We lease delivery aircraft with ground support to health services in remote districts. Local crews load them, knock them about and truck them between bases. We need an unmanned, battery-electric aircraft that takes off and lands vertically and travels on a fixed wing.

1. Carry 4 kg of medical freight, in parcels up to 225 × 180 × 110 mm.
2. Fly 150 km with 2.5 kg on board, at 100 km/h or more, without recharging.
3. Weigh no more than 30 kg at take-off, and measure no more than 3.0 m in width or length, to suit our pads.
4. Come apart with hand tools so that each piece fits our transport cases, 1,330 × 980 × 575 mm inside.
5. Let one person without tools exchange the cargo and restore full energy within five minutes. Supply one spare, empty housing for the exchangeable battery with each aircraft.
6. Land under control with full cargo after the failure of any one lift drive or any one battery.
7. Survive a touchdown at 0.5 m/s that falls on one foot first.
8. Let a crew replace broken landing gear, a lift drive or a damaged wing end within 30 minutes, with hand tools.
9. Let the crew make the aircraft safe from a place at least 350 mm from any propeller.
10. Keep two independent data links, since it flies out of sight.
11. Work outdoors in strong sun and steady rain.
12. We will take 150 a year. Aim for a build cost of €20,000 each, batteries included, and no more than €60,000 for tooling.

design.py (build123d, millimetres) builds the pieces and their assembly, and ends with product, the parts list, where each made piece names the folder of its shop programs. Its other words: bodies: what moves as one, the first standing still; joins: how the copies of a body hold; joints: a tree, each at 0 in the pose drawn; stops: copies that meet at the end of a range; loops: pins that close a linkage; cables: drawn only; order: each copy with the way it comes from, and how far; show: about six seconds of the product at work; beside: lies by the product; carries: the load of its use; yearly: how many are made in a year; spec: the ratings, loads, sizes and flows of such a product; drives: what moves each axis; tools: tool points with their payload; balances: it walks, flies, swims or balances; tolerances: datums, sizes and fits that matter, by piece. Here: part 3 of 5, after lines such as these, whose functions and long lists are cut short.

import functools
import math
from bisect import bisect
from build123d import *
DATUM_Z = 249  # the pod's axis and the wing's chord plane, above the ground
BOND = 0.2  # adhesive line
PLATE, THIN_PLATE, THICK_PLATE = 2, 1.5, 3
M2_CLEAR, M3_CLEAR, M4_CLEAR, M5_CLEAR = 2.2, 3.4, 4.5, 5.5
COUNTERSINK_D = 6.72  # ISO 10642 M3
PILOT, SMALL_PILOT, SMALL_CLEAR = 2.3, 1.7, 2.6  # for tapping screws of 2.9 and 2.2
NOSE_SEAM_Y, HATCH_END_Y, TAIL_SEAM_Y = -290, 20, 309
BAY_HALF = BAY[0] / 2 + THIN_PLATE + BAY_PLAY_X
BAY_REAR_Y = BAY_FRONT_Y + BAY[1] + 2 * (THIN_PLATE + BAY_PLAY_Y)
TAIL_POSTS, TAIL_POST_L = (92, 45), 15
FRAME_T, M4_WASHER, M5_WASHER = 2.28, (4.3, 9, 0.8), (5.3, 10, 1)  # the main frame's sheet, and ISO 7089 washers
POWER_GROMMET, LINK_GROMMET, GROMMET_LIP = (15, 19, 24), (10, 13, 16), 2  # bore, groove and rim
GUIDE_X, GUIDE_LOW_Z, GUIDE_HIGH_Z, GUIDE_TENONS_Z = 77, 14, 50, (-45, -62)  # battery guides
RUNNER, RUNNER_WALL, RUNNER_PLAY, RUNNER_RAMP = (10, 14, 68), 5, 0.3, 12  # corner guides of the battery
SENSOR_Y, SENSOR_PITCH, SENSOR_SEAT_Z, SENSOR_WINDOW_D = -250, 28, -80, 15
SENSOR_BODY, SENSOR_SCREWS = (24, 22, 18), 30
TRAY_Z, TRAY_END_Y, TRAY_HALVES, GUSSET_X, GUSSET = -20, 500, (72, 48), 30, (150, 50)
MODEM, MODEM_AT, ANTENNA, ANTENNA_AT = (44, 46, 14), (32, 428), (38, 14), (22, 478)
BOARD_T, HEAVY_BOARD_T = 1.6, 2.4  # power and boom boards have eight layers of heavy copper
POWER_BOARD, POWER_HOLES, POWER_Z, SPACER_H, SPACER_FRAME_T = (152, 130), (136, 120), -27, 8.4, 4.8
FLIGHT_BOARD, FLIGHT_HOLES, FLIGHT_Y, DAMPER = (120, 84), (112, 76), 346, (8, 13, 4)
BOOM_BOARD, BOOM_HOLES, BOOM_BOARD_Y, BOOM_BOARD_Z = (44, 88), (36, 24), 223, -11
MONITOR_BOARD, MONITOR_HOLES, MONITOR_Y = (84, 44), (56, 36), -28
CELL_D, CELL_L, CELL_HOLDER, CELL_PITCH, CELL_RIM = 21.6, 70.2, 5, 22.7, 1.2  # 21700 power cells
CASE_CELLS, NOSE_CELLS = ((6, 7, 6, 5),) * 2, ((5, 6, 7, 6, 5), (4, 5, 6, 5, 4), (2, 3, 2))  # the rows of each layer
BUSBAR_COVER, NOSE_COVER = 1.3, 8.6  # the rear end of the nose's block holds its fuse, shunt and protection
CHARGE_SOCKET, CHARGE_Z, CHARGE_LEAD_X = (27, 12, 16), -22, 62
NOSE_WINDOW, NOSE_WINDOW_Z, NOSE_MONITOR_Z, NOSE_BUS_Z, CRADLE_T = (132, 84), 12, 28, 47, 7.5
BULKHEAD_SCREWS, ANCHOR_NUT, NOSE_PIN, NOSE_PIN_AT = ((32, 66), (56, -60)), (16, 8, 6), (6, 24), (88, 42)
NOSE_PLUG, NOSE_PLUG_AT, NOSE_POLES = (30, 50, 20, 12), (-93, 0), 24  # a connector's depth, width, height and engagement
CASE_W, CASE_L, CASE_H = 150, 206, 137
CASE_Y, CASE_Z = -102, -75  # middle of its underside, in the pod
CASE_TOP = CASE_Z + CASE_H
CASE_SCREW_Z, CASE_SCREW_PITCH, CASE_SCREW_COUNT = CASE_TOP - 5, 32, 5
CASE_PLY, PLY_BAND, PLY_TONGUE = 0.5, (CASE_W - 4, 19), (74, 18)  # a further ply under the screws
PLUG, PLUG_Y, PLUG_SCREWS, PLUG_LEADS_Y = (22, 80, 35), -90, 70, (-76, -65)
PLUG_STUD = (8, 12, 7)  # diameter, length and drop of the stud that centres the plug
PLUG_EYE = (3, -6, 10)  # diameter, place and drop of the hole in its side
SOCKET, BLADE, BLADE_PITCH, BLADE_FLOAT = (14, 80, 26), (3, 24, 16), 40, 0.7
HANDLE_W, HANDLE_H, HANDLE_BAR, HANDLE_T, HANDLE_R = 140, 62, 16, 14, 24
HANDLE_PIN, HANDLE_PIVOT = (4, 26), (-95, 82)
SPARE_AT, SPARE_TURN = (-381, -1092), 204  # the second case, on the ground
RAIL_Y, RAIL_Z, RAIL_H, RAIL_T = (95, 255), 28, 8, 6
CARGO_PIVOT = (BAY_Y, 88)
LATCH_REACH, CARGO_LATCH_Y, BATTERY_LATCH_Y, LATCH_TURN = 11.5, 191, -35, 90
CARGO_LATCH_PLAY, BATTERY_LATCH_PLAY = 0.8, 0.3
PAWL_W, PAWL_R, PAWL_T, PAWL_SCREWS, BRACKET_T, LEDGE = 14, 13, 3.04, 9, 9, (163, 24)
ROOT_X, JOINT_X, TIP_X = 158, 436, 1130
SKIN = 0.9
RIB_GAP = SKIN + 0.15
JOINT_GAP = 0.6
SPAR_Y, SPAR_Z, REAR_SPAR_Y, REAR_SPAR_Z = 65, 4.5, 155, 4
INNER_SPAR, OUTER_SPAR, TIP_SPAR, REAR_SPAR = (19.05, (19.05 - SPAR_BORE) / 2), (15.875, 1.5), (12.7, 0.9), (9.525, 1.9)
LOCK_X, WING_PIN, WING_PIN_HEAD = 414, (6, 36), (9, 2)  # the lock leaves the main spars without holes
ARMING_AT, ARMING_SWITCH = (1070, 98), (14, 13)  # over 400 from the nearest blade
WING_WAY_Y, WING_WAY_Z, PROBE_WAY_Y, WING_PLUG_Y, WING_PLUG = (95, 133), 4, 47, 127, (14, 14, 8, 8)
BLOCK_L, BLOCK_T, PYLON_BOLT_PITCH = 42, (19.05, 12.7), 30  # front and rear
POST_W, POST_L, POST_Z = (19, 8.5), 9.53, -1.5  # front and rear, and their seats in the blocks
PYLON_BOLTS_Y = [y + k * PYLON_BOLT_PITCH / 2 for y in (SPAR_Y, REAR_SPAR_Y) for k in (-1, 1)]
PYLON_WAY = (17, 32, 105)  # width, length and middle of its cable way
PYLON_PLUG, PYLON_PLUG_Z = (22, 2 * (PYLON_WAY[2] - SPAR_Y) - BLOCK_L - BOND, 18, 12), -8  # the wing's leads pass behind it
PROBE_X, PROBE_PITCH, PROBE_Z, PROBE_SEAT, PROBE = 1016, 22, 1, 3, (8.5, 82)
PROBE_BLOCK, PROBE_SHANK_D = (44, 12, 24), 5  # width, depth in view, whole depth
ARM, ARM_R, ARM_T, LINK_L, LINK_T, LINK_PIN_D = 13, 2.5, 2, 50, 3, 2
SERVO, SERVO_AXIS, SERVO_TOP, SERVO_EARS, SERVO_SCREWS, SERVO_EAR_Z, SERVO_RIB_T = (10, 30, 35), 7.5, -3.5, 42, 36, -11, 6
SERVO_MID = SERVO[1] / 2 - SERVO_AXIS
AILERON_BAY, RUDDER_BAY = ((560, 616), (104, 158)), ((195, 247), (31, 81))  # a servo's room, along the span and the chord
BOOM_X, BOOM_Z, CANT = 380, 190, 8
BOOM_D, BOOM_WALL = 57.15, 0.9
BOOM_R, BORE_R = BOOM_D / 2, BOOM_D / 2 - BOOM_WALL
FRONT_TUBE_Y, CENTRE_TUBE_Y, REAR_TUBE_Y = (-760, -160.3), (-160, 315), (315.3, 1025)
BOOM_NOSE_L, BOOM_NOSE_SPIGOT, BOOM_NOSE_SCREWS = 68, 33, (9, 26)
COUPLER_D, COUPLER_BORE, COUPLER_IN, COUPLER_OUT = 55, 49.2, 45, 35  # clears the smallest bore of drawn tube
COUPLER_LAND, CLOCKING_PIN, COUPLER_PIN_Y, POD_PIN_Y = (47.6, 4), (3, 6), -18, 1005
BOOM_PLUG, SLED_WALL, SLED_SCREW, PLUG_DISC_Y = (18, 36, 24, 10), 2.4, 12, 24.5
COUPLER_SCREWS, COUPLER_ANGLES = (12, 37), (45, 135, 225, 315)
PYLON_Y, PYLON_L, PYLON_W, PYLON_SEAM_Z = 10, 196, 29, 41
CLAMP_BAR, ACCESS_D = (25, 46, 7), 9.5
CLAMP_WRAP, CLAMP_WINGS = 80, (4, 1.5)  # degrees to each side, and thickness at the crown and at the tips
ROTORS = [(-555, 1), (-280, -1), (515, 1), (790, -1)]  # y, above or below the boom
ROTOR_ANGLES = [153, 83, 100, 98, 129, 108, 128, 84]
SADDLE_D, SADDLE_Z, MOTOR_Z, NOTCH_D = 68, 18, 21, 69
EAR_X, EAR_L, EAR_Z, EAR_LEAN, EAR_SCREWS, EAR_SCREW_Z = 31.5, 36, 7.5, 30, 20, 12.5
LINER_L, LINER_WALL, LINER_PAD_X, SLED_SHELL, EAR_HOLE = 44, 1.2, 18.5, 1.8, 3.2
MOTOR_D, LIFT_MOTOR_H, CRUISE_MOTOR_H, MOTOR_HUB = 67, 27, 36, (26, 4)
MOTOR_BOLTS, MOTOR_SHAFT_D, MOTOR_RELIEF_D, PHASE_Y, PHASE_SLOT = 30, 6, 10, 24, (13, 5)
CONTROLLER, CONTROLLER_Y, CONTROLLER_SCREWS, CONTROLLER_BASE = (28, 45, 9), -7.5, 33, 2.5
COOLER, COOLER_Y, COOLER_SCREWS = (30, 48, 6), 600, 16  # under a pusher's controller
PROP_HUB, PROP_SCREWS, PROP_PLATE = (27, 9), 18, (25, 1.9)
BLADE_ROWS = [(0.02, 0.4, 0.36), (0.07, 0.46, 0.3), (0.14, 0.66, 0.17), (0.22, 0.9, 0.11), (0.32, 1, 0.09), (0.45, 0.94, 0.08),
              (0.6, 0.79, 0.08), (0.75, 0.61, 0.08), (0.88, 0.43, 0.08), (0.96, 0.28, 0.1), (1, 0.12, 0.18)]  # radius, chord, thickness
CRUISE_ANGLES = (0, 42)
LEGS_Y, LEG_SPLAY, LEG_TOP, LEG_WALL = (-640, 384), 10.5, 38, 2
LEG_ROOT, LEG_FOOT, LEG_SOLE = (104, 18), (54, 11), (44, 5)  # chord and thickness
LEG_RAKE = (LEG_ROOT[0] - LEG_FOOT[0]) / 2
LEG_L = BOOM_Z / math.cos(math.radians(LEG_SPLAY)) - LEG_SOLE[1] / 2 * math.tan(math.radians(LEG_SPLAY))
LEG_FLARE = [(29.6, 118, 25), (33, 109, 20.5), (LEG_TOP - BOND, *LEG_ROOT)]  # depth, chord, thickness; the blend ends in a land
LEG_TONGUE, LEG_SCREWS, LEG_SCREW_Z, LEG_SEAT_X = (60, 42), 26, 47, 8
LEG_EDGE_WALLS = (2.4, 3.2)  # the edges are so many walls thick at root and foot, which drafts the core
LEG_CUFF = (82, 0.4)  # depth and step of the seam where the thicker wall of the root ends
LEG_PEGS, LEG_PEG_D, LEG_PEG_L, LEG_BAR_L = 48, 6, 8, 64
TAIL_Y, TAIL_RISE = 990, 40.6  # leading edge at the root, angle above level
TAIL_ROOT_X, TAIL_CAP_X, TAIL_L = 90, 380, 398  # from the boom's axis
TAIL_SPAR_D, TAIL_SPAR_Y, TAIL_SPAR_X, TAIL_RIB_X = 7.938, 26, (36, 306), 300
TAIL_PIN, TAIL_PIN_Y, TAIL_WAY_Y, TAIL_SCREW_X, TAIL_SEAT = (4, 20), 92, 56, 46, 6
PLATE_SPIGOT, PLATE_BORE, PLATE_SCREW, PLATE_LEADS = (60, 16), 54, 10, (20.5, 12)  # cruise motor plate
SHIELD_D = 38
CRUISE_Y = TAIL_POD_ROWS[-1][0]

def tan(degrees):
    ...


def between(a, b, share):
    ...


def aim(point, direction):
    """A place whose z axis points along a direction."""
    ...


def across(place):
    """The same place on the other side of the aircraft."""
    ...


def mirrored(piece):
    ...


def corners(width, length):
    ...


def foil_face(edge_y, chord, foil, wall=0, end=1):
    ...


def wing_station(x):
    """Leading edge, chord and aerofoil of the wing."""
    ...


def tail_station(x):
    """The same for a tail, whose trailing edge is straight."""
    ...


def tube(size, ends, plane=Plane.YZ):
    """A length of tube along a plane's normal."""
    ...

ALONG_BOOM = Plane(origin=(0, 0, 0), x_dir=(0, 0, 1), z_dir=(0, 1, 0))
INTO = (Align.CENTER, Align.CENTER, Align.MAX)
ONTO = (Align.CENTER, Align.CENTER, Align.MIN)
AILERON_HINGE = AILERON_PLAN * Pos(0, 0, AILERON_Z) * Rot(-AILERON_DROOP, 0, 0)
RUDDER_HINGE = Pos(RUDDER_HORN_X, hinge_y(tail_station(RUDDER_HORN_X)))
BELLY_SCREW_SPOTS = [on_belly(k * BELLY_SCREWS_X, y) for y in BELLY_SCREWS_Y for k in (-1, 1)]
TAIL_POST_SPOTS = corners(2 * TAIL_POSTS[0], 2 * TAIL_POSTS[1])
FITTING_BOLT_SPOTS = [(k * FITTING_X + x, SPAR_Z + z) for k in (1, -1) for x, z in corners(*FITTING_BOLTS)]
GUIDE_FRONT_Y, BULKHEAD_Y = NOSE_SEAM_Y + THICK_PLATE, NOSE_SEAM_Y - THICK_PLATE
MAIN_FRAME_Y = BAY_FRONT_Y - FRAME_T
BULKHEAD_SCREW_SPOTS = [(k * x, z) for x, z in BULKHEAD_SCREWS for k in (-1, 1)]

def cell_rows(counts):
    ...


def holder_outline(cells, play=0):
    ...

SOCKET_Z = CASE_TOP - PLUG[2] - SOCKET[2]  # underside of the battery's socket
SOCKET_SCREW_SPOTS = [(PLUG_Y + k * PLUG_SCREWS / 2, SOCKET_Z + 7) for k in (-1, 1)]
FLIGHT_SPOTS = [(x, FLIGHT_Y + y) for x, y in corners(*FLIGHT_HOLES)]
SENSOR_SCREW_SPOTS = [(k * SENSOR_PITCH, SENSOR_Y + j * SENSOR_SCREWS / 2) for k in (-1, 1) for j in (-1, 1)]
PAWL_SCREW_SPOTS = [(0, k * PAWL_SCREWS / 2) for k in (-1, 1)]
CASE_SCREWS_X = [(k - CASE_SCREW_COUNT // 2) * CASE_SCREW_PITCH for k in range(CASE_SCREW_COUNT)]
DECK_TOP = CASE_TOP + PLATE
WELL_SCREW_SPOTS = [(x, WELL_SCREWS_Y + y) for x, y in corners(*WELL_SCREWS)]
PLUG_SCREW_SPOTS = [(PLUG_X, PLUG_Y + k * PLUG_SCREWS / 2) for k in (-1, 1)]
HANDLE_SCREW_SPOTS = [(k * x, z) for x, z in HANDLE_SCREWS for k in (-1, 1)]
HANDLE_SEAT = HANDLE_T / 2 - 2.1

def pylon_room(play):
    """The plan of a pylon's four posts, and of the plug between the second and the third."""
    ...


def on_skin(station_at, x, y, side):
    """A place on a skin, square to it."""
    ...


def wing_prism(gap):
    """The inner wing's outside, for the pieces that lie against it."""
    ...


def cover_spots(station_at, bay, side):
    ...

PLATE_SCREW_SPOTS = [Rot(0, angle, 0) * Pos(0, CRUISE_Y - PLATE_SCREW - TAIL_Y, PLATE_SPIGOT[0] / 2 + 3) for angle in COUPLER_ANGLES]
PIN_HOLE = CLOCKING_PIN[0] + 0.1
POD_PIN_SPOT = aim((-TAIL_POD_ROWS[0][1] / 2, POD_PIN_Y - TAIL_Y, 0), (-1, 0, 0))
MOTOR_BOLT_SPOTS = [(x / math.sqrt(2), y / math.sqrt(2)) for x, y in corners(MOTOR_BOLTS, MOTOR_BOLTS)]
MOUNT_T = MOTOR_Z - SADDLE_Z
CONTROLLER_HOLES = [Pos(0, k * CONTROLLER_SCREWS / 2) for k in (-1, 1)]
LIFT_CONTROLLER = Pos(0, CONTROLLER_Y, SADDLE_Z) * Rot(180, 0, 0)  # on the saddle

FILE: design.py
def make_cruise_plate():
    """A cup in the end of the tail pod. The motor's heat shield lies on z = MOUNT_T."""
    with BuildPart() as cup:
        Cylinder(MOTOR_D / 2, MOUNT_T, align=ONTO)
        Cylinder(PLATE_SPIGOT[0] / 2, PLATE_SPIGOT[1], align=INTO)
        chamfer(cup.edges().group_by(Axis.Z)[0], 0.6)
        Cylinder(PLATE_BORE / 2, PLATE_SPIGOT[1], align=INTO, mode=Mode.SUBTRACT)
        Cylinder(MOTOR_RELIEF_D, 4 * MOUNT_T, mode=Mode.SUBTRACT)
        with Locations(*[aim((x, y, 0), (0, 0, -1)) for x, y in MOTOR_BOLT_SPOTS]):
            CounterSinkHole(M3_CLEAR / 2, COUNTERSINK_D / 2, MOUNT_T, 90)
        with Locations((0, PLATE_LEADS[0])):
            Cylinder(PLATE_LEADS[1] / 2, 4 * MOUNT_T, mode=Mode.SUBTRACT)
        with Locations((0, 0, -PLATE_SCREW)), PolarLocations(PLATE_BORE / 2 + 2, 4, 45):
            Cylinder(3 / 2, 8, rotation=(0, 90, 0), mode=Mode.SUBTRACT)  # M3
    return cup.part


def make_heat_shield():
    """Holds the cruise motor off its plate, with air between them, so that the tail pod stays cool."""
    with BuildPart() as shield:
        with BuildSketch():
            Circle(SHIELD_D / 2)
            Circle(MOTOR_RELIEF_D, mode=Mode.SUBTRACT)
            with Locations(*MOTOR_BOLT_SPOTS):
                Circle(M3_CLEAR / 2, mode=Mode.SUBTRACT)
            with Locations((0, PLATE_LEADS[0])):
                Circle(PLATE_LEADS[1] / 2, mode=Mode.SUBTRACT)
        extrude(amount=PLATE)
    return shield.part


# ---------------------------------------------------------------- booms
def unit_place(y, up):
    """A lift unit in its boom: z along the motor, and the controller's supply toward the wing."""
    return Pos(0, y) * Rot(0, 0 if up > 0 else 180, 0) * Rot(0, 0, 180 if y < 0 else 0)


EAR_SCREW_SPOTS = [aim((k * EAR_X, j * EAR_SCREWS / 2, EAR_SCREW_Z), (k, 0, 0)) for k in (-1, 1) for j in (-1, 1)]
NOSE_SCREW_SPOTS = [aim((k * BOOM_R, FRONT_TUBE_Y[0] + y, 0), (k, 0, 0)) for k in (-1, 1) for y in BOOM_NOSE_SCREWS]
COUPLER_SCREW_SPOTS = [Rot(0, angle, 0) * Pos(0, y, BOOM_R) for angle in COUPLER_ANGLES for y in COUPLER_SCREWS]
COUPLER_PLACES = [Pos(0, CENTRE_TUBE_Y[0]), Pos(0, CENTRE_TUBE_Y[1]) * Rot(0, 0, 180)]
COUPLER_PIN_SPOTS = [Rot(0, 180 + k * CANT, 0) * Pos(0, COUPLER_PIN_Y, COUPLER_D / 2) for k in (-1, 1)]  # one for each hand of cant
DISC_PIN_SPOT = aim((0, PLUG_DISC_Y, -COUPLER_D / 2), (0, 0, -1))
TUBE_PIN_SPOTS = [aim((0, y, -BOOM_R), (0, 0, -1)) for y in (CENTRE_TUBE_Y[0] + COUPLER_PIN_Y, CENTRE_TUBE_Y[1] - COUPLER_PIN_Y)]
FRONT_PIN_SPOTS = TUBE_PIN_SPOTS[:1]
REAR_PIN_SPOTS = [TUBE_PIN_SPOTS[1], *[Rot(0, k * (90 + TAIL_RISE + CANT), 0) * Pos(0, POD_PIN_Y, BOOM_R) for k in (-1, 1)]]
SLED_Y = COUPLER_IN + 0.3  # from the end of the centre tube
SLED_SCREW_SPOT = aim((0, SLED_Y + SLED_SCREW, -BOOM_R), (0, 0, -1))
COOLER_SPOT = Pos(BORE_R - COOLER[2], COOLER_Y) * Rot(0, 90, 0)  # in the rear tube
COOLER_HOLES = [Pos(0, k * COOLER_SCREWS / 2, COOLER[2] + BOOM_WALL) for k in (-1, 1)]


def peg_spots(leg_y):
    return [aim((0, leg_y + k * LEG_PEGS / 2, -BOOM_R), (0, 0, -1)) for k in (-1, 1)]


def rotor_tube(ends, rotors, leg_y, pins):
    """A length of boom with a notch for each motor's saddle, two holes for a leg, and holes for the pins that clock it."""
    with BuildPart() as length:
        add(tube((BOOM_D, BOOM_WALL), ends, ALONG_BOOM))
        for y, up in rotors:
            with Locations(unit_place(y, up) * Pos(0, 0, SADDLE_Z)):
                Cylinder(NOTCH_D / 2, BOOM_R, align=ONTO, mode=Mode.SUBTRACT)
            with Locations(*[unit_place(y, up) * spot for spot in EAR_SCREW_SPOTS]):
                Hole(EAR_HOLE / 2, 12)
        with Locations(*pins):
            Hole(PIN_HOLE / 2, 3)
        with Locations(*peg_spots(leg_y)):
            Hole((LEG_PEG_D + BOND) / 2, 3)
    return length.part


def make_front_tube():
    with BuildPart() as length:
        add(rotor_tube(FRONT_TUBE_Y, ROTORS[:2], LEGS_Y[0], FRONT_PIN_SPOTS))
        with Locations(*NOSE_SCREW_SPOTS):
            Hole(SMALL_CLEAR / 2, 3)
    return length.part


def make_rear_tube():
    with BuildPart() as length:
        add(rotor_tube(REAR_TUBE_Y, ROTORS[2:], LEGS_Y[1], REAR_PIN_SPOTS))
        with Locations(*[COOLER_SPOT * spot for spot in COOLER_HOLES]):
            Hole(M3_CLEAR / 2, 3)
    return length.part


def round_backed(size):
    """A bar whose back fits the bore of the boom."""
    width, length, height = size
    with BuildPart() as bar:
        Box(width, length, height, align=ONTO)
        with Locations((0, 0, height - BORE_R)):
            Cylinder(BORE_R, 2 * length, rotation=(90, 0, 0), mode=Mode.INTERSECT)
    return bar.part


def make_cooler():
    """Carries a pusher's controller, and hands its heat through paste to the rear tube, which lies in the slipstream."""
    with BuildPart() as cooler:
        add(round_backed(COOLER))
        with Locations(*COOLER_HOLES):
            Hole(3 / 2, 2 * COOLER[2])  # M3
        with Locations(Rot(180, 0, 0)), Locations(*CONTROLLER_HOLES):
            Hole(2.5 / 2, COOLER[2])  # M2.5
    return cooler.part


def pylon_way():
    with BuildSketch() as plan:
        with Locations((0, PYLON_WAY[2])):
            RectangleRounded(*PYLON_WAY[:2], 5)
    return plan.sketch


def make_centre_tube():
    with BuildPart() as length:
        add(tube((BOOM_D, BOOM_WALL), CENTRE_TUBE_Y, ALONG_BOOM))
        extrude(pylon_way(), amount=BOOM_D, mode=Mode.SUBTRACT)
        with Locations(*[(0, y) for y in PYLON_BOLTS_Y]):
            Cylinder(M5_CLEAR / 2, BOOM_D, align=ONTO, mode=Mode.SUBTRACT)
            Cylinder(ACCESS_D / 2, BOOM_D, align=INTO, mode=Mode.SUBTRACT)
        with Locations(*[place * spot for place in COUPLER_PLACES for spot in COUPLER_SCREW_SPOTS]):
            Hole(M3_CLEAR / 2, 3)
        with Locations(*[place * SLED_SCREW_SPOT for place in COUPLER_PLACES]):
            Hole(SMALL_CLEAR / 2, 3)
    return length.part


def make_plug_disc():
    """Holds a rotor tube's plug. It lies on the coupler's land, and its notch on a pin."""
    with BuildPart() as disc:
        with BuildSketch(Plane.XZ):
            Circle((COUPLER_BORE - BOND) / 2)
            Rectangle(BOOM_PLUG[1] + BOND, BOOM_PLUG[2] + BOND, mode=Mode.SUBTRACT)
            with Locations((0, -COUPLER_D / 2)):
                Rectangle(PIN_HOLE, 2 * CLOCKING_PIN[1] + 1, mode=Mode.SUBTRACT)
        extrude(amount=THICK_PLATE / 2, both=True)
    return disc.part


def make_coupler():
    """Bonded into a rotor tube, where a pin sets its depth and the rotors' cant, and screwed into the centre tube."""
    with BuildPart() as sleeve:
        add(tube((COUPLER_D, (COUPLER_D - COUPLER_BORE) / 2), (-COUPLER_OUT, COUPLER_IN), ALONG_BOOM))
        chamfer(sleeve.edges().filter_by(GeomType.CIRCLE).group_by(SortBy.RADIUS)[-1], 0.6)
        seat = PLUG_DISC_Y - THICK_PLATE / 2
        add(tube((COUPLER_BORE + 1, (COUPLER_BORE + 1 - COUPLER_LAND[0]) / 2), (seat - COUPLER_LAND[1], seat), ALONG_BOOM))
        with Locations(*COUPLER_SCREW_SPOTS):
            Hole(3 / 2, 5)  # M3
        with Locations(*COUPLER_PIN_SPOTS, DISC_PIN_SPOT):
            Hole(PIN_HOLE / 2, 5)
    return sleeve.part


def make_boom_nose():
    spigot, bore = BORE_R - 0.1, BORE_R - 4.5
    with BuildPart() as nose:
        with BuildSketch():
            Ellipse(BOOM_R + 0.4, BOOM_NOSE_L)
            Rectangle(BOOM_D, BOOM_NOSE_L, align=(Align.MIN, Align.MAX), mode=Mode.INTERSECT)
            Polygon((0, 0), (spigot, 0), (spigot, BOOM_NOSE_SPIGOT - 1), (spigot - 1, BOOM_NOSE_SPIGOT), (0, BOOM_NOSE_SPIGOT), align=None)
            Polygon((0, 8 - BOOM_NOSE_L), (12, 16 - BOOM_NOSE_L), (21, 37 - BOOM_NOSE_L), (25, -14), (bore, 0), (bore, BOOM_NOSE_SPIGOT), (0, BOOM_NOSE_SPIGOT), align=None, mode=Mode.SUBTRACT)
        revolve(axis=Axis.Y)
        with Locations(*[Pos(0, -FRONT_TUBE_Y[0]) * spot for spot in NOSE_SCREW_SPOTS]):
            Hole(SMALL_PILOT / 2, 8)
    return nose.part


def saddle_flank(z):
    """Half the width of the vee in which the tube lies."""
    return BOOM_R / math.cos(math.radians(EAR_LEAN)) - z * tan(EAR_LEAN)


def make_saddle():
    """Carries a lift motor on top and its controller below; its ears seat on the tube as a vee."""
    with BuildPart() as saddle:
        with BuildSketch(Plane.XY.offset(EAR_Z)):
            Circle(SADDLE_D / 2)
            Rectangle(2 * EAR_X, EAR_L, mode=Mode.INTERSECT)
        extrude(amount=SADDLE_Z - EAR_Z)
        with BuildSketch(Plane.XZ):
            Polygon(*[(k * saddle_flank(z), z) for k, z in ((-1, 0), (1, 0), (1, SADDLE_Z), (-1, SADDLE_Z))], align=None)
        extrude(amount=SADDLE_D, both=True, mode=Mode.SUBTRACT)
        with BuildSketch(Plane.XY.offset(SADDLE_Z)):
            Circle(SADDLE_D / 2)
            Circle(MOTOR_RELIEF_D / 2, mode=Mode.SUBTRACT)
            with Locations((0, PHASE_Y)):
                SlotOverall(*PHASE_SLOT, mode=Mode.SUBTRACT)
        extrude(amount=MOUNT_T)
        with Locations(*[aim((x, y, SADDLE_Z), (0, 0, -1)) for x, y in MOTOR_BOLT_SPOTS]):
            CounterSinkHole(M3_CLEAR / 2, COUNTERSINK_D / 2, MOUNT_T, 90)
        with Locations(*EAR_SCREW_SPOTS):
            Hole(EAR_HOLE / 2, 8)
        with Locations(*[LIFT_CONTROLLER * spot for spot in CONTROLLER_HOLES]):
            Hole(2.5 / 2, MOUNT_T)  # M2.5
    return saddle.part


def make_liner():
    """The saddle's screws go into it, and locate it while the adhesive cures."""
    outer = BORE_R - 0.1
    with BuildPart() as liner:
        with BuildSketch(Plane.XZ):
            Circle(outer)
            Circle(outer - LINER_WALL, mode=Mode.SUBTRACT)
            for k in (-1, 1):
                pad = [(k * LINER_PAD_X, EAR_Z), (k * outer, EAR_Z - 4), (k * outer, SADDLE_Z), (k * LINER_PAD_X, SADDLE_Z)]
                Polygon(*pad[::k], align=None)
            Circle(outer, mode=Mode.INTERSECT)
            with Locations((0, SADDLE_Z - 0.3)):
                Rectangle(BOOM_D, BOOM_D, align=(Align.CENTER, Align.MAX), mode=Mode.INTERSECT)
        extrude(amount=LINER_L / 2, both=True)
        with Locations(*EAR_SCREW_SPOTS):
            Hole(3 / 2, EAR_X)  # M3
    return liner.part


def make_propeller_plate():
    with BuildPart() as plate:
        with BuildSketch():
            Circle(PROP_PLATE[0] / 2)
            Circle(MOTOR_SHAFT_D / 2 + BOND, mode=Mode.SUBTRACT)
            with GridLocations(PROP_SCREWS, 0, 2, 1):
                Circle(3.2 / 2, mode=Mode.SUBTRACT)
        extrude(amount=PROP_PLATE[1])
    return plate.part


def boom_prism(gap):
    return Solid.make_cylinder(BOOM_R + gap, 1000, ALONG_BOOM.offset(-500))


BOOM_DROP = DATUM_Z - BOOM_Z


def pylon_section(z, flare=0):
    return Plane(origin=(0, 0, z), x_dir=(0, 1, 0), z_dir=(0, 0, 1)) * foil_face(PYLON_Y - flare, PYLON_L + 2 * flare, ((PYLON_W + 2 * flare) / (PYLON_L + 2 * flare), 0))


def make_pylon():
    """The boom's half of the fairing round the posts. It holds the plug, and takes none of the bolts' pull."""
    with BuildPart() as pylon:
        loft([pylon_section(z, flare) for z, flare in ((BOOM_R + 1, 1.5), (BOOM_R + 5, 0.6), (PYLON_SEAM_Z - JOINT_GAP / 2, 0))])
        extrude(pylon.faces().sort_by(Axis.Z)[0], amount=4.5)
        add(boom_prism(BOND / 2), mode=Mode.SUBTRACT)
        extrude(pylon_room(BOND), amount=BOOM_DROP, mode=Mode.SUBTRACT)
    return pylon.part


def make_pylon_stub():
    """The wing's half of that fairing, which leads posts and plug to their seats. It is bonded to the skin over its whole length."""
    with BuildPart() as stub:
        extrude(pylon_section(PYLON_SEAM_Z + JOINT_GAP / 2), amount=BOOM_DROP - PYLON_SEAM_Z, dir=(0, 0, 1))
        add(wing_prism(RIB_GAP - SKIN).moved(Pos(0, 0, BOOM_DROP)), mode=Mode.SUBTRACT)
        extrude(pylon_room(BOND), amount=2 * BOOM_DROP, mode=Mode.SUBTRACT)
    return stub.part


def boom_post(width):
    """Stands on the boom round one of its bolts, so that all that the bolt clamps is metal."""
    with BuildPart() as post:
        with BuildSketch(Plane.XZ):
            Rectangle(width, BOOM_DROP + POST_Z, align=(Align.CENTER, Align.MIN))
            Circle(BOOM_R, mode=Mode.SUBTRACT)
        extrude(amount=POST_L / 2, both=True)
        Cylinder(M5_CLEAR / 2, BOOM_DROP, align=ONTO, mode=Mode.SUBTRACT)
    return post.part


def make_front_post():
    return boom_post(POST_W[0])


def make_rear_post():
    return boom_post(POST_W[1])


def winged_bar(length):
    """A length of the extrusion whose wings lie in the bore of the boom."""
    (width, _, height), (crown, tip) = CLAMP_BAR, CLAMP_WINGS
    with BuildPart() as bar:
        with BuildSketch(Plane.XZ.shift_origin((0, 0, height - BORE_R))) as section:
            with BuildLine():
                back = CenterArc((0, 0), BORE_R, 90 - CLAMP_WRAP, 2 * CLAMP_WRAP)
                tips = [Line(back @ end, (back @ end) * (1 - tip / BORE_R)) for end in (0, 1)]
                ThreePointArc(tips[0] @ 1, (0, BORE_R - crown), tips[1] @ 1)
            make_face()
            with Locations((0, BORE_R - height)):
                Rectangle(width, height - crown, align=(Align.CENTER, Align.MIN))
            fillet(section.vertices().group_by(Axis.Y)[-1], 5)
            fillet(section.vertices().sort_by(Axis.Y)[:4], 0.5)
        extrude(amount=length / 2, both=True)
    return bar.part


def make_clamp_bar():
    """Spreads the pull of two bolts inside the boom. Its wings are bonded to the bore, and keep the tube round when legs or tail roll it."""
    with BuildPart() as bar:
        add(winged_bar(CLAMP_BAR[1]))
        with GridLocations(0, PYLON_BOLT_PITCH, 1, 2):
            Cylinder(M5_CLEAR / 2, CLAMP_BAR[2], align=ONTO, mode=Mode.SUBTRACT)
    return bar.part


def make_leg_bar():
    """Bonded into the boom over a leg, where it keeps the thin wall from bending away from the socket. The socket's pegs are bonded into it."""
    with BuildPart() as bar:
        add(winged_bar(LEG_BAR_L))
        with GridLocations(0, LEG_PEGS, 1, 2):
            Cylinder((LEG_PEG_D + BOND) / 2, CLAMP_BAR[2], align=ONTO, mode=Mode.SUBTRACT)
    return bar.part


def make_board_sled():
    """Slides into an end of the centre tube with that end's socket; the rear one also carries the boom board."""
    outer, inner, ledge = BORE_R - 0.1, BORE_R - 0.1 - SLED_SHELL, BOOM_HOLES[0] / 2 - 3.5
    middle = CENTRE_TUBE_Y[1] - SLED_Y - BOOM_BOARD_Y
    seat = middle - BOOM_HOLES[1] / 2 - 5
    with BuildPart() as sled:
        with BuildSketch(Plane.XZ):
            Circle(outer)
            with Locations((0, BOOM_BOARD_Z)):
                Rectangle(BOOM_D, BOOM_D, align=(Align.CENTER, Align.MAX), mode=Mode.INTERSECT)
            with BuildSketch(mode=Mode.SUBTRACT):
                Circle(inner)
                Rectangle(2 * ledge, BOOM_D, mode=Mode.INTERSECT)
        extrude(amount=seat - 2 * middle)
        with BuildSketch():  # room for the soldered ends under the board
            Polygon((0, 0), (inner, 0), (inner, seat - 9), (inner - 9, seat), (0, seat), align=None)
        revolve(axis=Axis.Y, mode=Mode.SUBTRACT)
        with BuildSketch(Plane.XZ):
            Circle(outer)
            Rectangle(BOOM_PLUG[1] + 0.3, BOOM_PLUG[2] + 0.3, mode=Mode.SUBTRACT)
        extrude(amount=-SLED_WALL)
        with Locations((0, 0, -inner - 0.8)):
            Box(7, SLED_SCREW + 5, 6, align=(Align.CENTER, Align.MIN, Align.MIN))
        with Locations(Pos(0, -SLED_Y) * SLED_SCREW_SPOT):
            Hole(SMALL_PILOT / 2, 10)
        with Locations((0, middle, BOOM_BOARD_Z)), Locations(*corners(*BOOM_HOLES)):
            Hole(PILOT / 2, BOOM_R)
        with Locations((0, middle, BOOM_BOARD_Z - 7.5)), Locations(*corners(BOOM_HOLES[0] + 4, BOOM_HOLES[1])):  # flats where the holes come out
            Box(7.6, 5, 8, align=INTO, mode=Mode.SUBTRACT)
    return sled.part


def leg_section(depth, inset=0):
    """The leg's outline at a depth below the boom's axis; its trailing edge is plumb."""
    share = (depth - LEG_TOP) / (LEG_L - 4 - LEG_TOP)
    with BuildSketch(Plane.XY.offset(-depth)) as section:
        with Locations((0, LEG_RAKE * share)):
            Ellipse(between(LEG_ROOT[1], LEG_FOOT[1], share) / 2 - inset, between(LEG_ROOT[0], LEG_FOOT[0], share) / 2 - between(*LEG_EDGE_WALLS, share) * inset)
    return section.sketch


LEG_SCREW_SPOTS = [aim((k * LEG_SEAT_X, j * LEG_SCREWS / 2, -LEG_SCREW_Z), (k, 0, 0)) for k in (-1, 1) for j in (-1, 1)]


def leg_body():
    with BuildPart() as body:
        with BuildSketch(Plane.XY.offset(-LEG_L)) as sole:
            with Locations((0, LEG_RAKE)):
                Ellipse(LEG_SOLE[1] / 2, LEG_SOLE[0] / 2)
        seam, step = LEG_CUFF
        loft([leg_section(LEG_TOP), leg_section(seam, -step), leg_section(seam + 2 * step), leg_section(LEG_L - 4), sole.sketch], ruled=True)
    return body.part


def leg_hollow(above=1):
    with BuildPart() as hollow:
        loft([leg_section(LEG_TOP - above, LEG_WALL), leg_section(LEG_L - 4, LEG_WALL)])
    return hollow.part


def make_leg():
    """Its cuff bears on the whole depth of the socket's tongue; the screws only keep it on."""
    with BuildPart() as leg:
        add(leg_body())
        add(leg_hollow(), mode=Mode.SUBTRACT)
        with Locations(*LEG_SCREW_SPOTS):
            Cylinder(M3_CLEAR / 2, 8, mode=Mode.SUBTRACT)
            Cylinder(6.4 / 2, 4, align=ONTO, mode=Mode.SUBTRACT)
    return leg.part


@functools.cache
def make_left_leg_socket():
    """Bonded to the boom, and pegged through its wall into the leg bar; the leg is screwed over its tongue."""
    with BuildPart() as socket:
        loft([leg_section(LEG_TOP - 1, LEG_WALL + 0.15), leg_section(LEG_TOP + LEG_TONGUE[1], LEG_WALL + 0.15)])
        Box(BOOM_D, LEG_TONGUE[0], 4 * LEG_L, mode=Mode.INTERSECT)
        for depth, chord, thickness in LEG_FLARE:
            with BuildSketch(Plane.XY.offset(-depth)):
                Ellipse(thickness / 2, chord / 2)
        loft()
        extrude(socket.faces().sort_by(Axis.Z)[-1], amount=8)
        add(boom_prism(BOND / 2), mode=Mode.SUBTRACT)
        with Locations(*[Rot(0, LEG_SPLAY - CANT, 0) * spot for spot in peg_spots(0)]):
            Cylinder(LEG_PEG_D / 2 - 0.05, 2 * LEG_PEG_L)
        chamfer(socket.faces().sort_by(Axis.Z)[-2:].edges(), 0.6)
        with Locations(*LEG_SCREW_SPOTS[:2]):
            Hole(PILOT / 2, 2 * LEG_SEAT_X)
    return socket.part


def make_right_leg_socket():
    return mirrored(make_left_leg_socket())


# ---------------------------------------------------------------- bought units
STATOR_D, STATOR_Z, BASE_D, BASE_T, BEARING_TUBE_D = 59, 7, 58, 5, 20


def motor_base(height):
    with BuildPart() as base:
        Cylinder(BASE_D / 2, BASE_T - 1.5, align=ONTO)
        Cylinder(MOTOR_BOLTS / 2 + 4, BASE_T + 1, align=ONTO)
        Cylinder(BEARING_TUBE_D / 2, height - 3.2, align=ONTO)
        Cylinder(MOTOR_SHAFT_D / 2 + 0.03, height, align=ONTO, mode=Mode.SUBTRACT)
        with Locations(*MOTOR_BOLT_SPOTS):
            Cylinder(3 / 2, BASE_T + 1, align=ONTO, mode=Mode.SUBTRACT)  # M3
    return base.part


def motor_windings(height):
    with BuildPart() as windings:
        with BuildSketch(Plane.XY.offset(STATOR_Z)):
            Circle(STATOR_D / 2)
            Circle(BEARING_TUBE_D / 2, mode=Mode.SUBTRACT)
            with PolarLocations(STATOR_D / 2, 12):
                Rectangle(22, 2, mode=Mode.SUBTRACT)
        extrude(amount=height - STATOR_Z - 4.5)
    return windings.part


def motor_bell(height):
    seat = height + MOTOR_HUB[1]
    with BuildPart() as bell:
        with Locations((0, 0, BASE_T - 1)):
            Cylinder(MOTOR_D / 2, height - BASE_T + 1, align=ONTO)
            chamfer(bell.edges().group_by(Axis.Z)[-1], 0.8)
            Cylinder(STATOR_D / 2 + 0.5, height - BASE_T - 2, align=ONTO, mode=Mode.SUBTRACT)
        with Locations((0, 0, height)):
            with PolarLocations(22, 6):
                Cylinder(6.5, 8, mode=Mode.SUBTRACT)
            Cylinder(MOTOR_HUB[0] / 2, MOTOR_HUB[1], align=ONTO)
        with Locations((0, 0, 0.5)):
            Cylinder(MOTOR_SHAFT_D / 2, seat + PROP_HUB[1] + 1, align=ONTO)
        with Locations((0, 0, seat)), GridLocations(PROP_SCREWS, 0, 2, 1):
            Hole(3 / 2, 6.5)  # M3
    return bell.part


def blade_section(chord, thickness, hand):
    """A cambered section, thickest toward its leading edge."""
    shares = [(-1, 0), (-0.8, 0.3), (-0.3, 0.8), (0.3, 1), (0.8, 0.65), (1, 0)]
    sides = [[Vector(hand * u * chord / 2, height * v * thickness) for u, v in shares][::hand] for height in (0.6, -0.4)]
    return Face(Wire([Edge.make_spline(side, parameters=list(range(6))) for side in sides]))


def propeller(size, hand):
    """Two blades along x, which pull toward +z when they turn counter-clockwise (hand 1) or clockwise (hand -1)."""
    diameter, pitch, widest = size
    with BuildPart() as blade:
        for reach, share, thickness in BLADE_ROWS:
            radius, chord = reach * diameter / 2, share * widest
            twist = math.degrees(math.atan2(pitch, 2 * math.pi * radius)) * min((reach / 0.27) ** 1.6, 1)
            with BuildSketch(Plane.YZ.offset(radius)), Locations(Rot(0, 0, hand * twist)):
                add(blade_section(chord, chord * thickness, hand))
        loft()
    with BuildPart() as prop:
        Cylinder(PROP_HUB[0] / 2, PROP_HUB[1])
        with PolarLocations(0, 2):
            add(blade.part)
        Cylinder(MOTOR_SHAFT_D / 2 + 0.03, 2 * PROP_HUB[1], mode=Mode.SUBTRACT)
        with GridLocations(PROP_SCREWS, 0, 2, 1):
            Cylinder(3.2 / 2, 2 * PROP_HUB[1], mode=Mode.SUBTRACT)
    return prop.part


def brick(size, radius=1.5):
    """The case of a sealed electronic unit, standing on z = 0."""
    with BuildPart() as case:
        with BuildSketch():
            RectangleRounded(*size[:2], radius)
        extrude(amount=size[2])
    return case.part


def make_controller():
    """Its heat spreader lies on z = 0, on thermal paste; two screws in wells hold it."""
    with BuildPart() as case:
        add(brick(CONTROLLER))
        with Locations((0, 0, CONTROLLER[2])), Locations(*CONTROLLER_HOLES):
            CounterBoreHole(2.9 / 2, 5.6 / 2, CONTROLLER[2] - CONTROLLER_BASE)
    return case.part


def make_servo_case():
    """The output turns about z, and its arm lies on z = 0."""
    with BuildPart() as case:
        with Locations((0, SERVO_MID, SERVO_TOP)):
            Box(*SERVO, align=INTO)
        with Locations((0, SERVO_MID, SERVO_EAR_Z)):
            Box(SERVO[0] - 2, SERVO_EARS, 2, align=ONTO)
            with GridLocations(0, SERVO_SCREWS, 1, 2):
                Cylinder(2.4 / 2, 2, align=ONTO, mode=Mode.SUBTRACT)
        with Locations((0, 0, SERVO_TOP)):
            Hole(2.55, 5)
    return case.part


def make_servo_arm():
    with BuildPart() as arm:
        with BuildSketch():
            Circle(4)
            with Locations((0, ARM / 2)):
                SlotCenterToCenter(ARM, 2 * ARM_R, rotation=90)
            with Locations((0, ARM)):
                Circle(LINK_PIN_D / 2, mode=Mode.SUBTRACT)
        extrude(amount=ARM_T / 2, both=True)
        Cylinder(4, -SERVO_TOP - 0.2, align=INTO)
        Cylinder(2.5, -SERVO_TOP + 4.8, align=INTO)
    return arm.part


def make_servo_hub():
    """The round output of a latch's servo."""
    with BuildPart() as hub:
        Cylinder(PAWL_W / 2, ARM_T)
        Cylinder(3.2, -SERVO_TOP - 0.2, align=INTO)
        Cylinder(2.5, -SERVO_TOP + 4.8, align=INTO)
        with Locations(*PAWL_SCREW_SPOTS):
            Cylinder(2 / 2, ARM_T, mode=Mode.SUBTRACT)  # M2
    return hub.part


def make_pushrod():
    with BuildPart() as rod:
        Cylinder(1.25, LINK_L, rotation=(90, 0, 0))
        with GridLocations(0, LINK_L, 1, 2):
            Cylinder(ARM_R + 0.3, LINK_T)
            Cylinder(LINK_PIN_D / 2 + 0.03, LINK_T, mode=Mode.SUBTRACT)
    return rod.part


LINK_Z = ARM_T / 2 + 0.2 + LINK_T / 2
LINK_PIN_Z = LINK_Z + LINK_T / 2 + 0.1


def make_link_pin():
    with BuildPart() as pin:
        Cylinder(1.85, 1.3, align=ONTO)
        fillet(pin.edges().group_by(Axis.Z)[-1], 1)
        Cylinder(LINK_PIN_D / 2, 6, align=INTO)
    return pin.part


def make_probe():
    with BuildPart() as probe:
        Cylinder(PROBE[0] / 2, PROBE[1], align=ONTO)
        fillet(probe.edges().group_by(Axis.Z)[-1], 2)
        Cylinder(PROBE_SHANK_D / 2, PROBE_BLOCK[2] - PROBE_SEAT, align=INTO)
        with Locations((0, 0, PROBE[1])):
            Hole(1.5, 20)
    return probe.part


def connector(size, male):
    """One half of the keyed connector between two modules, whose joint lies on z = 0."""
    depth, width, height, engagement = size
    with BuildPart() as half:
        with Locations((0, 0, JOINT_GAP / 2)):
            Box(height, width, depth, align=ONTO)
            with BuildSketch(Plane.XY.offset(JOINT_GAP / 2)):
                Trapezoid(width - 3 - BOND * male, height - 3 - BOND * male, 80, rotation=90)
            extrude(amount=-engagement if male else engagement, mode=Mode.ADD if male else Mode.SUBTRACT)
    return half.part


def cell_block(layers, cover=BUSBAR_COVER):
    """Layers of cells along z from 0, between holders that cover the busbars."""
    joints = [cover + k * CELL_L for k in range(len(layers) + 1)]
    top = joints[-1] + BUSBAR_COVER
    with BuildPart() as block:
        for z, rows in zip(joints, layers):
            with BuildSketch(Plane.XY.offset(z)):
                with Locations(*[spot for row in cell_rows(rows) for spot in row]):
                    Circle(CELL_D / 2)
            extrude(amount=CELL_L)
        for z, rows in zip(joints, (layers[0], *layers)):
            low = 0 if z == cover else z - CELL_HOLDER
            with BuildSketch(Plane.XY.offset(low)):
                add(holder_outline(rows))
            extrude(amount=min(z + CELL_HOLDER, top) - low)
    return block.part


def washer(bore, d, thickness):
    return tube((d, (d - bore) / 2), (0, thickness), Plane.XY)


def grommet(bore, groove, rim):
    """Its groove takes the main frame, from z = 0."""
    with BuildPart() as ring:
        with Locations((0, 0, FRAME_T / 2)):
            Cylinder(rim / 2, FRAME_T + 2 * GROMMET_LIP)
            fillet(ring.edges().filter_by(GeomType.CIRCLE), GROMMET_LIP / 2)
            Cylinder(bore / 2, 2 * rim, mode=Mode.SUBTRACT)
        add(washer(groove, 2 * rim, FRAME_T), mode=Mode.SUBTRACT)
    return ring.part


def make_anchor_nut():
    flange, barrel, height = ANCHOR_NUT
    with BuildPart() as nut:
        Cylinder(flange / 2, 1, align=ONTO)
        Cylinder(barrel / 2, height, align=ONTO)
        Cylinder(5 / 2, height, align=ONTO, mode=Mode.SUBTRACT)  # M5
    return nut.part


def make_battery_plug():
    """Hangs under z = 0, and takes the socket's blades from below, in sprung contacts that follow them further than the case can move."""
    with BuildPart() as plug:
        Box(*PLUG, align=INTO)
        fillet(plug.edges().filter_by(Axis.X).group_by(Axis.Z)[0], 4)
        with Locations((0, 0, -PLUG[2] / 2 - 2)), GridLocations(PLUG[0], 60, 2, 2):
            Box(4, 5, 22, mode=Mode.SUBTRACT)
        with Locations((0, 14, -PLUG[2] / 2 - 1)), GridLocations(PLUG[0], 0, 2, 1):
            Box(1, 8, 18, mode=Mode.SUBTRACT)
        with Locations(aim((PLUG[0] / 2, PLUG_EYE[1], -PLUG_EYE[2]), (1, 0, 0))):
            Hole(PLUG_EYE[0] / 2, 3)
        with Locations((0, 0, -PLUG[2] - PLUG_STUD[2])):
            Cylinder(PLUG_STUD[0] / 2, PLUG_STUD[1], rotation=(0, 90, 0))
            Box(PLUG_STUD[1] / 2, PLUG_STUD[0] - 3, PLUG_STUD[2], align=ONTO)
        with Locations((0, 0, -PLUG[2])), GridLocations(0, BLADE_PITCH, 1, 2):
            Box(BLADE[0] + 2 * BLADE_FLOAT, BLADE[1] + 2 * BLADE_FLOAT, BLADE[2] + 1, align=ONTO, mode=Mode.SUBTRACT)
        underside = plug.faces().filter_by(lambda face: abs(face.center().Z + PLUG[2]) < 0.01)[0]
        chamfer([edge for mouth in underside.inner_wires() if abs(mouth.center().Y) > 1 for edge in mouth.edges()], 1)
        with GridLocations(0, PLUG_SCREWS, 1, 2):
            Hole(3 / 2, 8)  # M3
    return plug.part


def make_battery_socket():
    with BuildPart() as socket:
        Box(SOCKET[0], SOCKET[1], SOCKET[2] - BOND, align=ONTO)
        with Locations((0, 0, SOCKET[2] - BOND)), GridLocations(0, BLADE_PITCH, 1, 2):
            Box(*BLADE, align=ONTO)
        chamfer(socket.edges().filter_by(Axis.Y).group_by(Axis.Z)[-1], 0.7)
        with Locations((0, 0, SOCKET[2])):
            Box(SOCKET[0], PLUG_STUD[0] + 2 * BLADE_FLOAT, PLUG_STUD[2] + PLUG_STUD[0] / 2 + 0.5, align=INTO, mode=Mode.SUBTRACT)
        with Locations(*[aim((0, y - PLUG_Y, z - SOCKET_Z), (1, 0, 0)) for y, z in SOCKET_SCREW_SPOTS]):
            Cylinder(3 / 2, SOCKET[0], mode=Mode.SUBTRACT)  # M3
    return socket.part


def make_sensor():
    """A camera or a rangefinder, which looks down through z = 0."""
    with BuildPart() as sensor:
        add(brick(SENSOR_BODY))
        Box(8, SENSOR_SCREWS + 6, 2, align=ONTO)
        with GridLocations(0, SENSOR_SCREWS, 1, 2):
            Cylinder(2.4 / 2, 2, align=ONTO, mode=Mode.SUBTRACT)
        Cylinder(SENSOR_WINDOW_D / 2 - 0.5, 11, align=INTO)
    return sensor.part


def make_arming_switch():
    """Its bezel lies on the wing's skin at z = 0."""
    with BuildPart() as switch:
        Cylinder(ARMING_SWITCH[0] / 2, ARMING_SWITCH[1], align=INTO)
        Cylinder(ARMING_SWITCH[0] / 2 + 2, 0.8, align=ONTO)
        Cylinder(ARMING_SWITCH[0] / 2 - 1.5, 1.4, align=ONTO)
    return switch.part


def make_charge_socket():
    with BuildPart() as socket:
        add(brick(CHARGE_SOCKET))
        with Locations((0, 0, CHARGE_SOCKET[2])), GridLocations(7.2, 0, 2, 1):
            Hole(3.5 / 2, 9)
    return socket.part


def make_master_switch():
    with BuildPart() as switch:
        Cylinder(9, 16, align=ONTO)
        Cylinder(SENSOR_WINDOW_D / 2 - 0.1, 13, align=INTO)
        Cylinder(5, 16, align=INTO)
    return switch.part


def make_antenna():
    with BuildPart() as puck:
        Cylinder(ANTENNA[0] / 2, ANTENNA[1], align=ONTO)
        fillet(puck.edges().group_by(Axis.Z)[-1], 4)
    return puck.part

def make_damper():
    with BuildPart() as bobbin:
        Cylinder(DAMPER[0] / 2, DAMPER[1], align=ONTO)
        with Locations((0, 0, DAMPER[1]), aim((0, 0, 0), (0, 0, -1))):
            Hole(3 / 2, DAMPER[2])  # M3
    return bobbin.part


def make_standoff():
    with BuildPart() as post:
        with BuildSketch():
            RegularPolygon(5.5 / 2, 6, major_radius=False)
            Circle(3 / 2, mode=Mode.SUBTRACT)  # M3
        extrude(amount=TAIL_POST_L)
    return post.part


def dowel(d, length):
    with BuildPart() as pin:
        Cylinder(d / 2, length, align=ONTO)
        chamfer(pin.edges().filter_by(GeomType.CIRCLE), d / 10)
    return pin.part


def screw(head, d, length):
    """A cap, button, countersunk or tapping screw; its shank points to -z."""
    r, tip = d / 2, d * 0.12
    shank = [(0, -length), (r - tip, -length), (r, tip - length)]
    top = {"cap": d, "button": 0.55 * d, "countersunk": 0, "tapping": 0.83 * d}[head]
    outline = {"cap": [*shank, (r, 0), (0.75 * d + 0.5, 0), (0.75 * d + 0.5, 0.9 * d), (0.65 * d + 0.5, d)],
               "button": [*shank, (r, 0), (0.95 * d, 0), (0.95 * d, 0.1 * d), (0.75 * d, 0.37 * d), (0.42 * d, top)],
               "countersunk": [*shank, (r, -0.62 * d), (1.12 * d, 0)],
               "tapping": [(0, -length), (0.1 * d, -length), (r, 0.8 * d - length), (r, 0), (0.95 * d, 0), (0.95 * d, 0.48 * d), (0.62 * d, top)]}[head]
    with BuildPart() as fastener:
        with BuildSketch(Plane.XZ):
            Polygon(*outline, (0, top), align=None)
        revolve(axis=Axis.Z)
        with BuildSketch(Plane.XY.offset(top)):
            if head == "tapping":
                Rectangle(0.9 * d, 0.22 * d)
                Rectangle(0.22 * d, 0.9 * d)
            else:
                RegularPolygon((0.4 if head == "cap" else 0.33) * d, 6, major_radius=False)
        extrude(amount=-0.4 * d, mode=Mode.SUBTRACT)
    return fastener.part


# ---------------------------------------------------------------- places; of two sides the left comes first
def both(*places):
    return [*places, *[across(place) for place in places]]


def within(frames, *spots):
    return [frame * spot for frame in frames for spot in spots]


def copies(piece, places):
    return [place * piece for place in places]


POD = Pos(0, 0, DATUM_Z)
OVER, FORWARD, AFT, OUTBOARD = Rot(180, 0, 0), Rot(90, 0, 0), Rot(-90, 0, 0), Rot(0, 90, 0)
BOOM = Pos(BOOM_X, 0, BOOM_Z)
ROLLED = BOOM * Rot(0, -CANT, 0)
TAILS = [Pos(k * BOOM_X, TAIL_Y, BOOM_Z) * Rot(0, angle, 0) for k, angle in ((1, TAIL_RISE - 180), (-1, -TAIL_RISE))]
LEGS = both(*[BOOM * Rot(0, -LEG_SPLAY, 0) * Pos(0, y) for y in LEGS_Y])

LIFT_UNITS = both(*[ROLLED * unit_place(y, up) for y, up in ROTORS])
LIFT_BASES = within(LIFT_UNITS, Pos(0, 0, MOTOR_Z))
LIFT_UP = [up for _, up in ROTORS * 2]
LIFT_BELLS = [side * Pos(0, y) * Rot(0, 0, angle) * (Pos() if up > 0 else OVER) * Pos(0, 0, MOTOR_Z)
              for side, (y, up), angle in zip([ROLLED] * 4 + [across(ROLLED)] * 4, ROTORS * 2, ROTOR_ANGLES)]
CRUISE_PLATES = within(TAILS, Pos(0, CRUISE_Y - TAIL_Y) * AFT * Rot(0, 0, 90))
CRUISE_BASES = within(CRUISE_PLATES, Pos(0, 0, MOUNT_T + PLATE))
CRUISE_BELLS = [Pos(k * BOOM_X, CRUISE_Y + MOUNT_T + PLATE, BOOM_Z) * Rot(0, angle, 0) * AFT for k, angle in zip((1, -1), CRUISE_ANGLES)]
PROP_SEATS = within(LIFT_BELLS, Pos(0, 0, LIFT_MOTOR_H + MOTOR_HUB[1])) + within(CRUISE_BELLS, Pos(0, 0, CRUISE_MOTOR_H + MOTOR_HUB[1]))
PROPS = [seat * Pos(0, 0, PROP_HUB[1] / 2) * (Pos() if up > 0 else OVER) for seat, up in zip(PROP_SEATS, [*LIFT_UP, -1, -1])]
CLOCKWISE, ANTICLOCKWISE = (0, 2, 5, 7), (1, 3, 4, 6)
COOLERS = within(both(ROLLED), COOLER_SPOT)
CONTROLLERS = within(LIFT_UNITS, LIFT_CONTROLLER) + within(COOLERS, OVER)

AILERON, RUDDER = POD * AILERON_HINGE, TAILS[0] * RUDDER_HINGE


def ailerons(*spots):
    return both(*[AILERON * spot for spot in spots])


def rudders(*spots):
    return both(*[RUDDER * spot for spot in spots])


def controls(*spots):
    return ailerons(*spots) + rudders(*spots)


def linkages(spots_for):
    """Arm, rod and horn stand on the upper face, which is -z of a tail's hinge."""
    return ailerons(*spots_for(ARM)) + rudders(*spots_for(-ARM))


SERVO_SPOT = Pos(0, -LINK_L) * OUTBOARD
LATCHES = [*both(POD * Pos(BAY_HALF + PLATE + LATCH_REACH, CARGO_LATCH_Y, RAIL_Z + RAIL_H + CARGO_LATCH_PLAY - ARM_T / 2)),
           *both(POD * Pos(GUIDE_X + PLATE + LATCH_REACH, BATTERY_LATCH_Y, DECK_TOP + BATTERY_LATCH_PLAY - ARM_T / 2))]
SERVOS = controls(SERVO_SPOT) + LATCHES
SERVO_SCREW_SPOTS = [Pos(0, SERVO_MID + k * SERVO_SCREWS / 2, SERVO_EAR_Z + 2) for k in (-1, 1)]
BRACKET_SPOT = Pos(0, SERVO_MID, SERVO_EAR_Z) * Rot(0, 0, -90)
LINK_PINS = linkages(lambda arm: [Pos(LINK_PIN_Z, y, arm) * OUTBOARD for y in (-LINK_L, 0)])

SPARE = Pos(*SPARE_AT) * Rot(0, 0, SPARE_TURN) * Pos(0, -CASE_Y, -CASE_Z)
CASES = [POD, SPARE]
PIVOTS = [POD * Pos(0, *HANDLE_PIVOT), SPARE * Pos(0, *HANDLE_PIVOT), POD * Pos(0, *CARGO_PIVOT)]
HANDLES = [PIVOTS[0] * FORWARD, PIVOTS[1], PIVOTS[2] * FORWARD]
PIN_X = (HANDLE_W - HANDLE_BAR - HANDLE_PIN[1]) / 2
CASE_CELLS_H, CASE_CELLS_W = 2 * cell_rows(CASE_CELLS[0])[-1][0][1] + CELL_D + 2 * CELL_RIM, len(CASE_CELLS) * CELL_L + 2 * BUSBAR_COVER
NOSE_JOINT = POD * Pos(NOSE_PLUG_AT[0], NOSE_SEAM_Y, NOSE_PLUG_AT[1]) * AFT
WING_SOCKETS = [*both(POD * Pos(JOINT_X, WING_PLUG_Y, WING_WAY_Z) * Rot(0, -90, 0)), *within(TAILS, Pos(TAIL_ROOT_X, TAIL_WAY_Y) * Rot(0, -90, 0))]
COUPLERS = within(both(BOOM), *COUPLER_PLACES)
BOOM_SOCKETS = within(COUPLERS, Pos(0, SLED_Y + SLED_WALL - BOOM_PLUG[0] - JOINT_GAP / 2) * AFT * Rot(0, 0, 90))
PYLON_SOCKETS = both(POD * Pos(BOOM_X, PYLON_WAY[2], PYLON_PLUG_Z))
PIN_SEAT = Pos(0, 0, -CLOCKING_PIN[1] - 0.1)
CLOCKING_PINS = [*[spot * PIN_SEAT for side in both(ROLLED) for spot in within([side], *TUBE_PIN_SPOTS)], *within(COUPLERS, DISC_PIN_SPOT * PIN_SEAT), *within(TAILS, POD_PIN_SPOT * PIN_SEAT)]
RUNNERS = [POD * Pos(0, CASE_Y, GUIDE_LOW_Z - RUNNER[2] / 2) * turn * Pos(CASE_W / 2, CASE_L / 2) for turn in (Rot(), OVER, Rot(0, 180, 0), Rot(0, 0, 180))]
PAWLS = [latch * Pos(0, 0, (ARM_T + PAWL_T) / 2) * Rot(0, 180 * (k % 2), 0) * Pos(0, 0, -PAWL_T / 2) for k, latch in enumerate(LATCHES)]
ARMING = POD * on_skin(wing_station, *ARMING_AT, 1) * Pos(0, 0, BOND)
COVER_SCREWS = [*both(*within([POD], *cover_spots(wing_station, AILERON_BAY, -1))),
                *[spot for tail, side in zip(TAILS, (1, -1)) for spot in within([tail], *cover_spots(tail_station, RUDDER_BAY, side))]]
POWER_SPACER = POD * Pos(0, MAIN_FRAME_Y, POWER_Z) * FORWARD
MONITOR_SPACERS = [POD * Pos(0, MONITOR_Y, DECK_TOP), POD * Pos(0, NOSE_SEAM_Y, NOSE_MONITOR_Z) * AFT * Rot(0, 0, 180)]
TRAY_TOP = TRAY_Z + PLATE
FLIGHT = POD * Pos(0, FLIGHT_Y, TRAY_TOP + DAMPER[1])
BOOM_BOARDS = both(BOOM * Pos(0, BOOM_BOARD_Y, BOOM_BOARD_Z))
POSTS = [POD * Pos(x, BAY_REAR_Y + PLATE, z) * AFT for x, z in TAIL_POST_SPOTS]
SENSORS = [POD * Pos(k * SENSOR_PITCH, SENSOR_Y, SENSOR_SEAT_Z) for k in (1, -1, 0)]
CLAMP_Z = BORE_R - CLAMP_BAR[2]
FITTING_SEATS = [POD * Pos(x, MAIN_FRAME_Y, z) * FORWARD for x, z in FITTING_BOLT_SPOTS]
BULKHEAD_SEATS = [POD * Pos(x, GUIDE_FRONT_Y, z) * AFT for x, z in BULKHEAD_SCREW_SPOTS]


def board_screws(holes, height, thickness=BOARD_T):
    return [Pos(x, y, height + thickness) for x, y in corners(*holes)]


SCREWS = {  # name: standard, diameter, length, places; all metric threads but those of the anchor nuts get thread locker
    "Ear screw": ("ISO7380", 3, 12, within(LIFT_UNITS, *EAR_SCREW_SPOTS)),
    "Lift motor screw": ("ISO10642", 3, 8, within(LIFT_UNITS, *[aim((x, y, SADDLE_Z), (0, 0, -1)) for x, y in MOTOR_BOLT_SPOTS])),
    "Cruise motor screw": ("ISO10642", 3, 10, within(CRUISE_PLATES, *[aim((x, y, 0), (0, 0, -1)) for x, y in MOTOR_BOLT_SPOTS])),
    "Cruise plate screw": ("ISO7380", 3, 8, within(TAILS, *PLATE_SCREW_SPOTS)),
    "Cooler screw": ("ISO7380", 3, 6, within(COOLERS, *COOLER_HOLES)),
    "Propeller screw": ("ISO7380", 3, 16, within(PROP_SEATS, *[Pos(k * PROP_SCREWS / 2, 0, PROP_HUB[1] + PROP_PLATE[1]) for k in (-1, 1)])),
    "Nose screw": ("TAPPING", 2.2, 6.5, within(both(ROLLED), *NOSE_SCREW_SPOTS)),
    "Coupler screw": ("ISO7380", 3, 4, within(COUPLERS, *COUPLER_SCREW_SPOTS)),
    "Sled screw": ("TAPPING", 2.2, 6.5, within(COUPLERS, SLED_SCREW_SPOT)),
    "Leg screw": ("TAPPING", 2.9, 6.5, within(LEGS, *LEG_SCREW_SPOTS)),
    "Boom bolt": ("ISO4762", 5, 45, within(both(BOOM), *[Pos(0, y, CLAMP_Z) * OVER for y in PYLON_BOLTS_Y])),
    "Lock screw": ("ISO7380", 3, 6, both(POD * Pos(LOCK_X, REAR_SPAR_Y, REAR_SPAR_Z - REAR_SPAR[0] / 2) * OVER)),
    "Controller screw": ("ISO4762", 2.5, 5, within(CONTROLLERS, *[spot * Pos(0, 0, CONTROLLER_BASE) for spot in CONTROLLER_HOLES])),
    "Cover screw": ("TAPPING", 2.2, 6.5, COVER_SCREWS),
    "Tail screw": ("ISO7380", 3, 6, [tail * aim((TAIL_SCREW_X, TAIL_SPAR_Y, k * TAIL_SEAT), (0, 0, k)) for tail, k in zip(TAILS, (1, -1))]),
    "Servo screw": ("TAPPING", 2.2, 6.5, within(SERVOS[:4], *SERVO_SCREW_SPOTS)),
    "Latch screw": ("TAPPING", 2.2, 9.5, within(LATCHES, *SERVO_SCREW_SPOTS)),
    "Pawl screw": ("ISO4762", 2, 5, within(LATCHES, *[Pos(x, y, ARM_T / 2 + PAWL_T) for x, y in PAWL_SCREW_SPOTS])),
    "Bulkhead screw": ("ISO4762", 5, 16, within(BULKHEAD_SEATS, Pos(0, 0, M5_WASHER[2]))),
    "Fitting bolt": ("ISO4762", 4, 12, within(FITTING_SEATS, Pos(0, 0, M4_WASHER[2]))),
    "Post screw": ("ISO7380", 3, 8, within(POSTS, Pos(0, 0, TAIL_POST_L + THICK_PLATE)) + within(POSTS, Pos(0, 0, -PLATE) * OVER)),
    "Belly screw": ("TAPPING", 2.9, 9.5, within(within([POD], *BELLY_SCREW_SPOTS), Pos(0, 0, 0.05))),
    "Socket screw": ("ISO7380", 3, 10, [POD * aim((GUIDE_X, y, z), (-1, 0, 0)) for y, z in SOCKET_SCREW_SPOTS]),
    "Sensor screw": ("TAPPING", 2.2, 6.5, [POD * Pos(x, y, SENSOR_SEAT_Z + 2) for x, y in SENSOR_SCREW_SPOTS]),
    "Board screw": ("TAPPING", 2.9, 9.5, within(BOOM_BOARDS, *board_screws(BOOM_HOLES, 0, HEAVY_BOARD_T)) + within([POWER_SPACER], *board_screws(POWER_HOLES, SPACER_H, HEAVY_BOARD_T))
                    + within(MONITOR_SPACERS, *board_screws(MONITOR_HOLES, SPACER_H))),
    "Damper screw": ("ISO7380", 3, 5, [POD * Pos(x, y, TRAY_Z) * OVER for x, y in FLIGHT_SPOTS] + within([FLIGHT], *board_screws(FLIGHT_HOLES, 0))),
    "Case screw": ("ISO7380", 3, 8, within(CASES, *[aim((x, CASE_Y + k * (CASE_L / 2 + CASE_PLY), CASE_SCREW_Z), (0, k, 0)) for k in (-1, 1) for x in CASE_SCREWS_X])),
    "Plug screw": ("ISO7380", 3, 8, within(CASES, *[Pos(x, y, DECK_TOP) for x, y in PLUG_SCREW_SPOTS])),
    "Well screw": ("TAPPING", 2.9, 9.5, within(CASES, *[Pos(x, y, CASE_TOP) * OVER for x, y in WELL_SCREW_SPOTS])),
    "Handle screw": ("TAPPING", 2.2, 9.5, within(HANDLES, *[aim((x, HANDLE_SEAT, z), (0, 1, 0)) for x, z in HANDLE_SCREW_SPOTS])),
}
HEADS = {"ISO4762": "cap", "ISO7380": "button", "ISO10642": "countersunk", "TAPPING": "tapping"}


def screws(name):
    standard, d, length, places = SCREWS[name]
    return copies(screw(HEADS[standard], d, length), places)
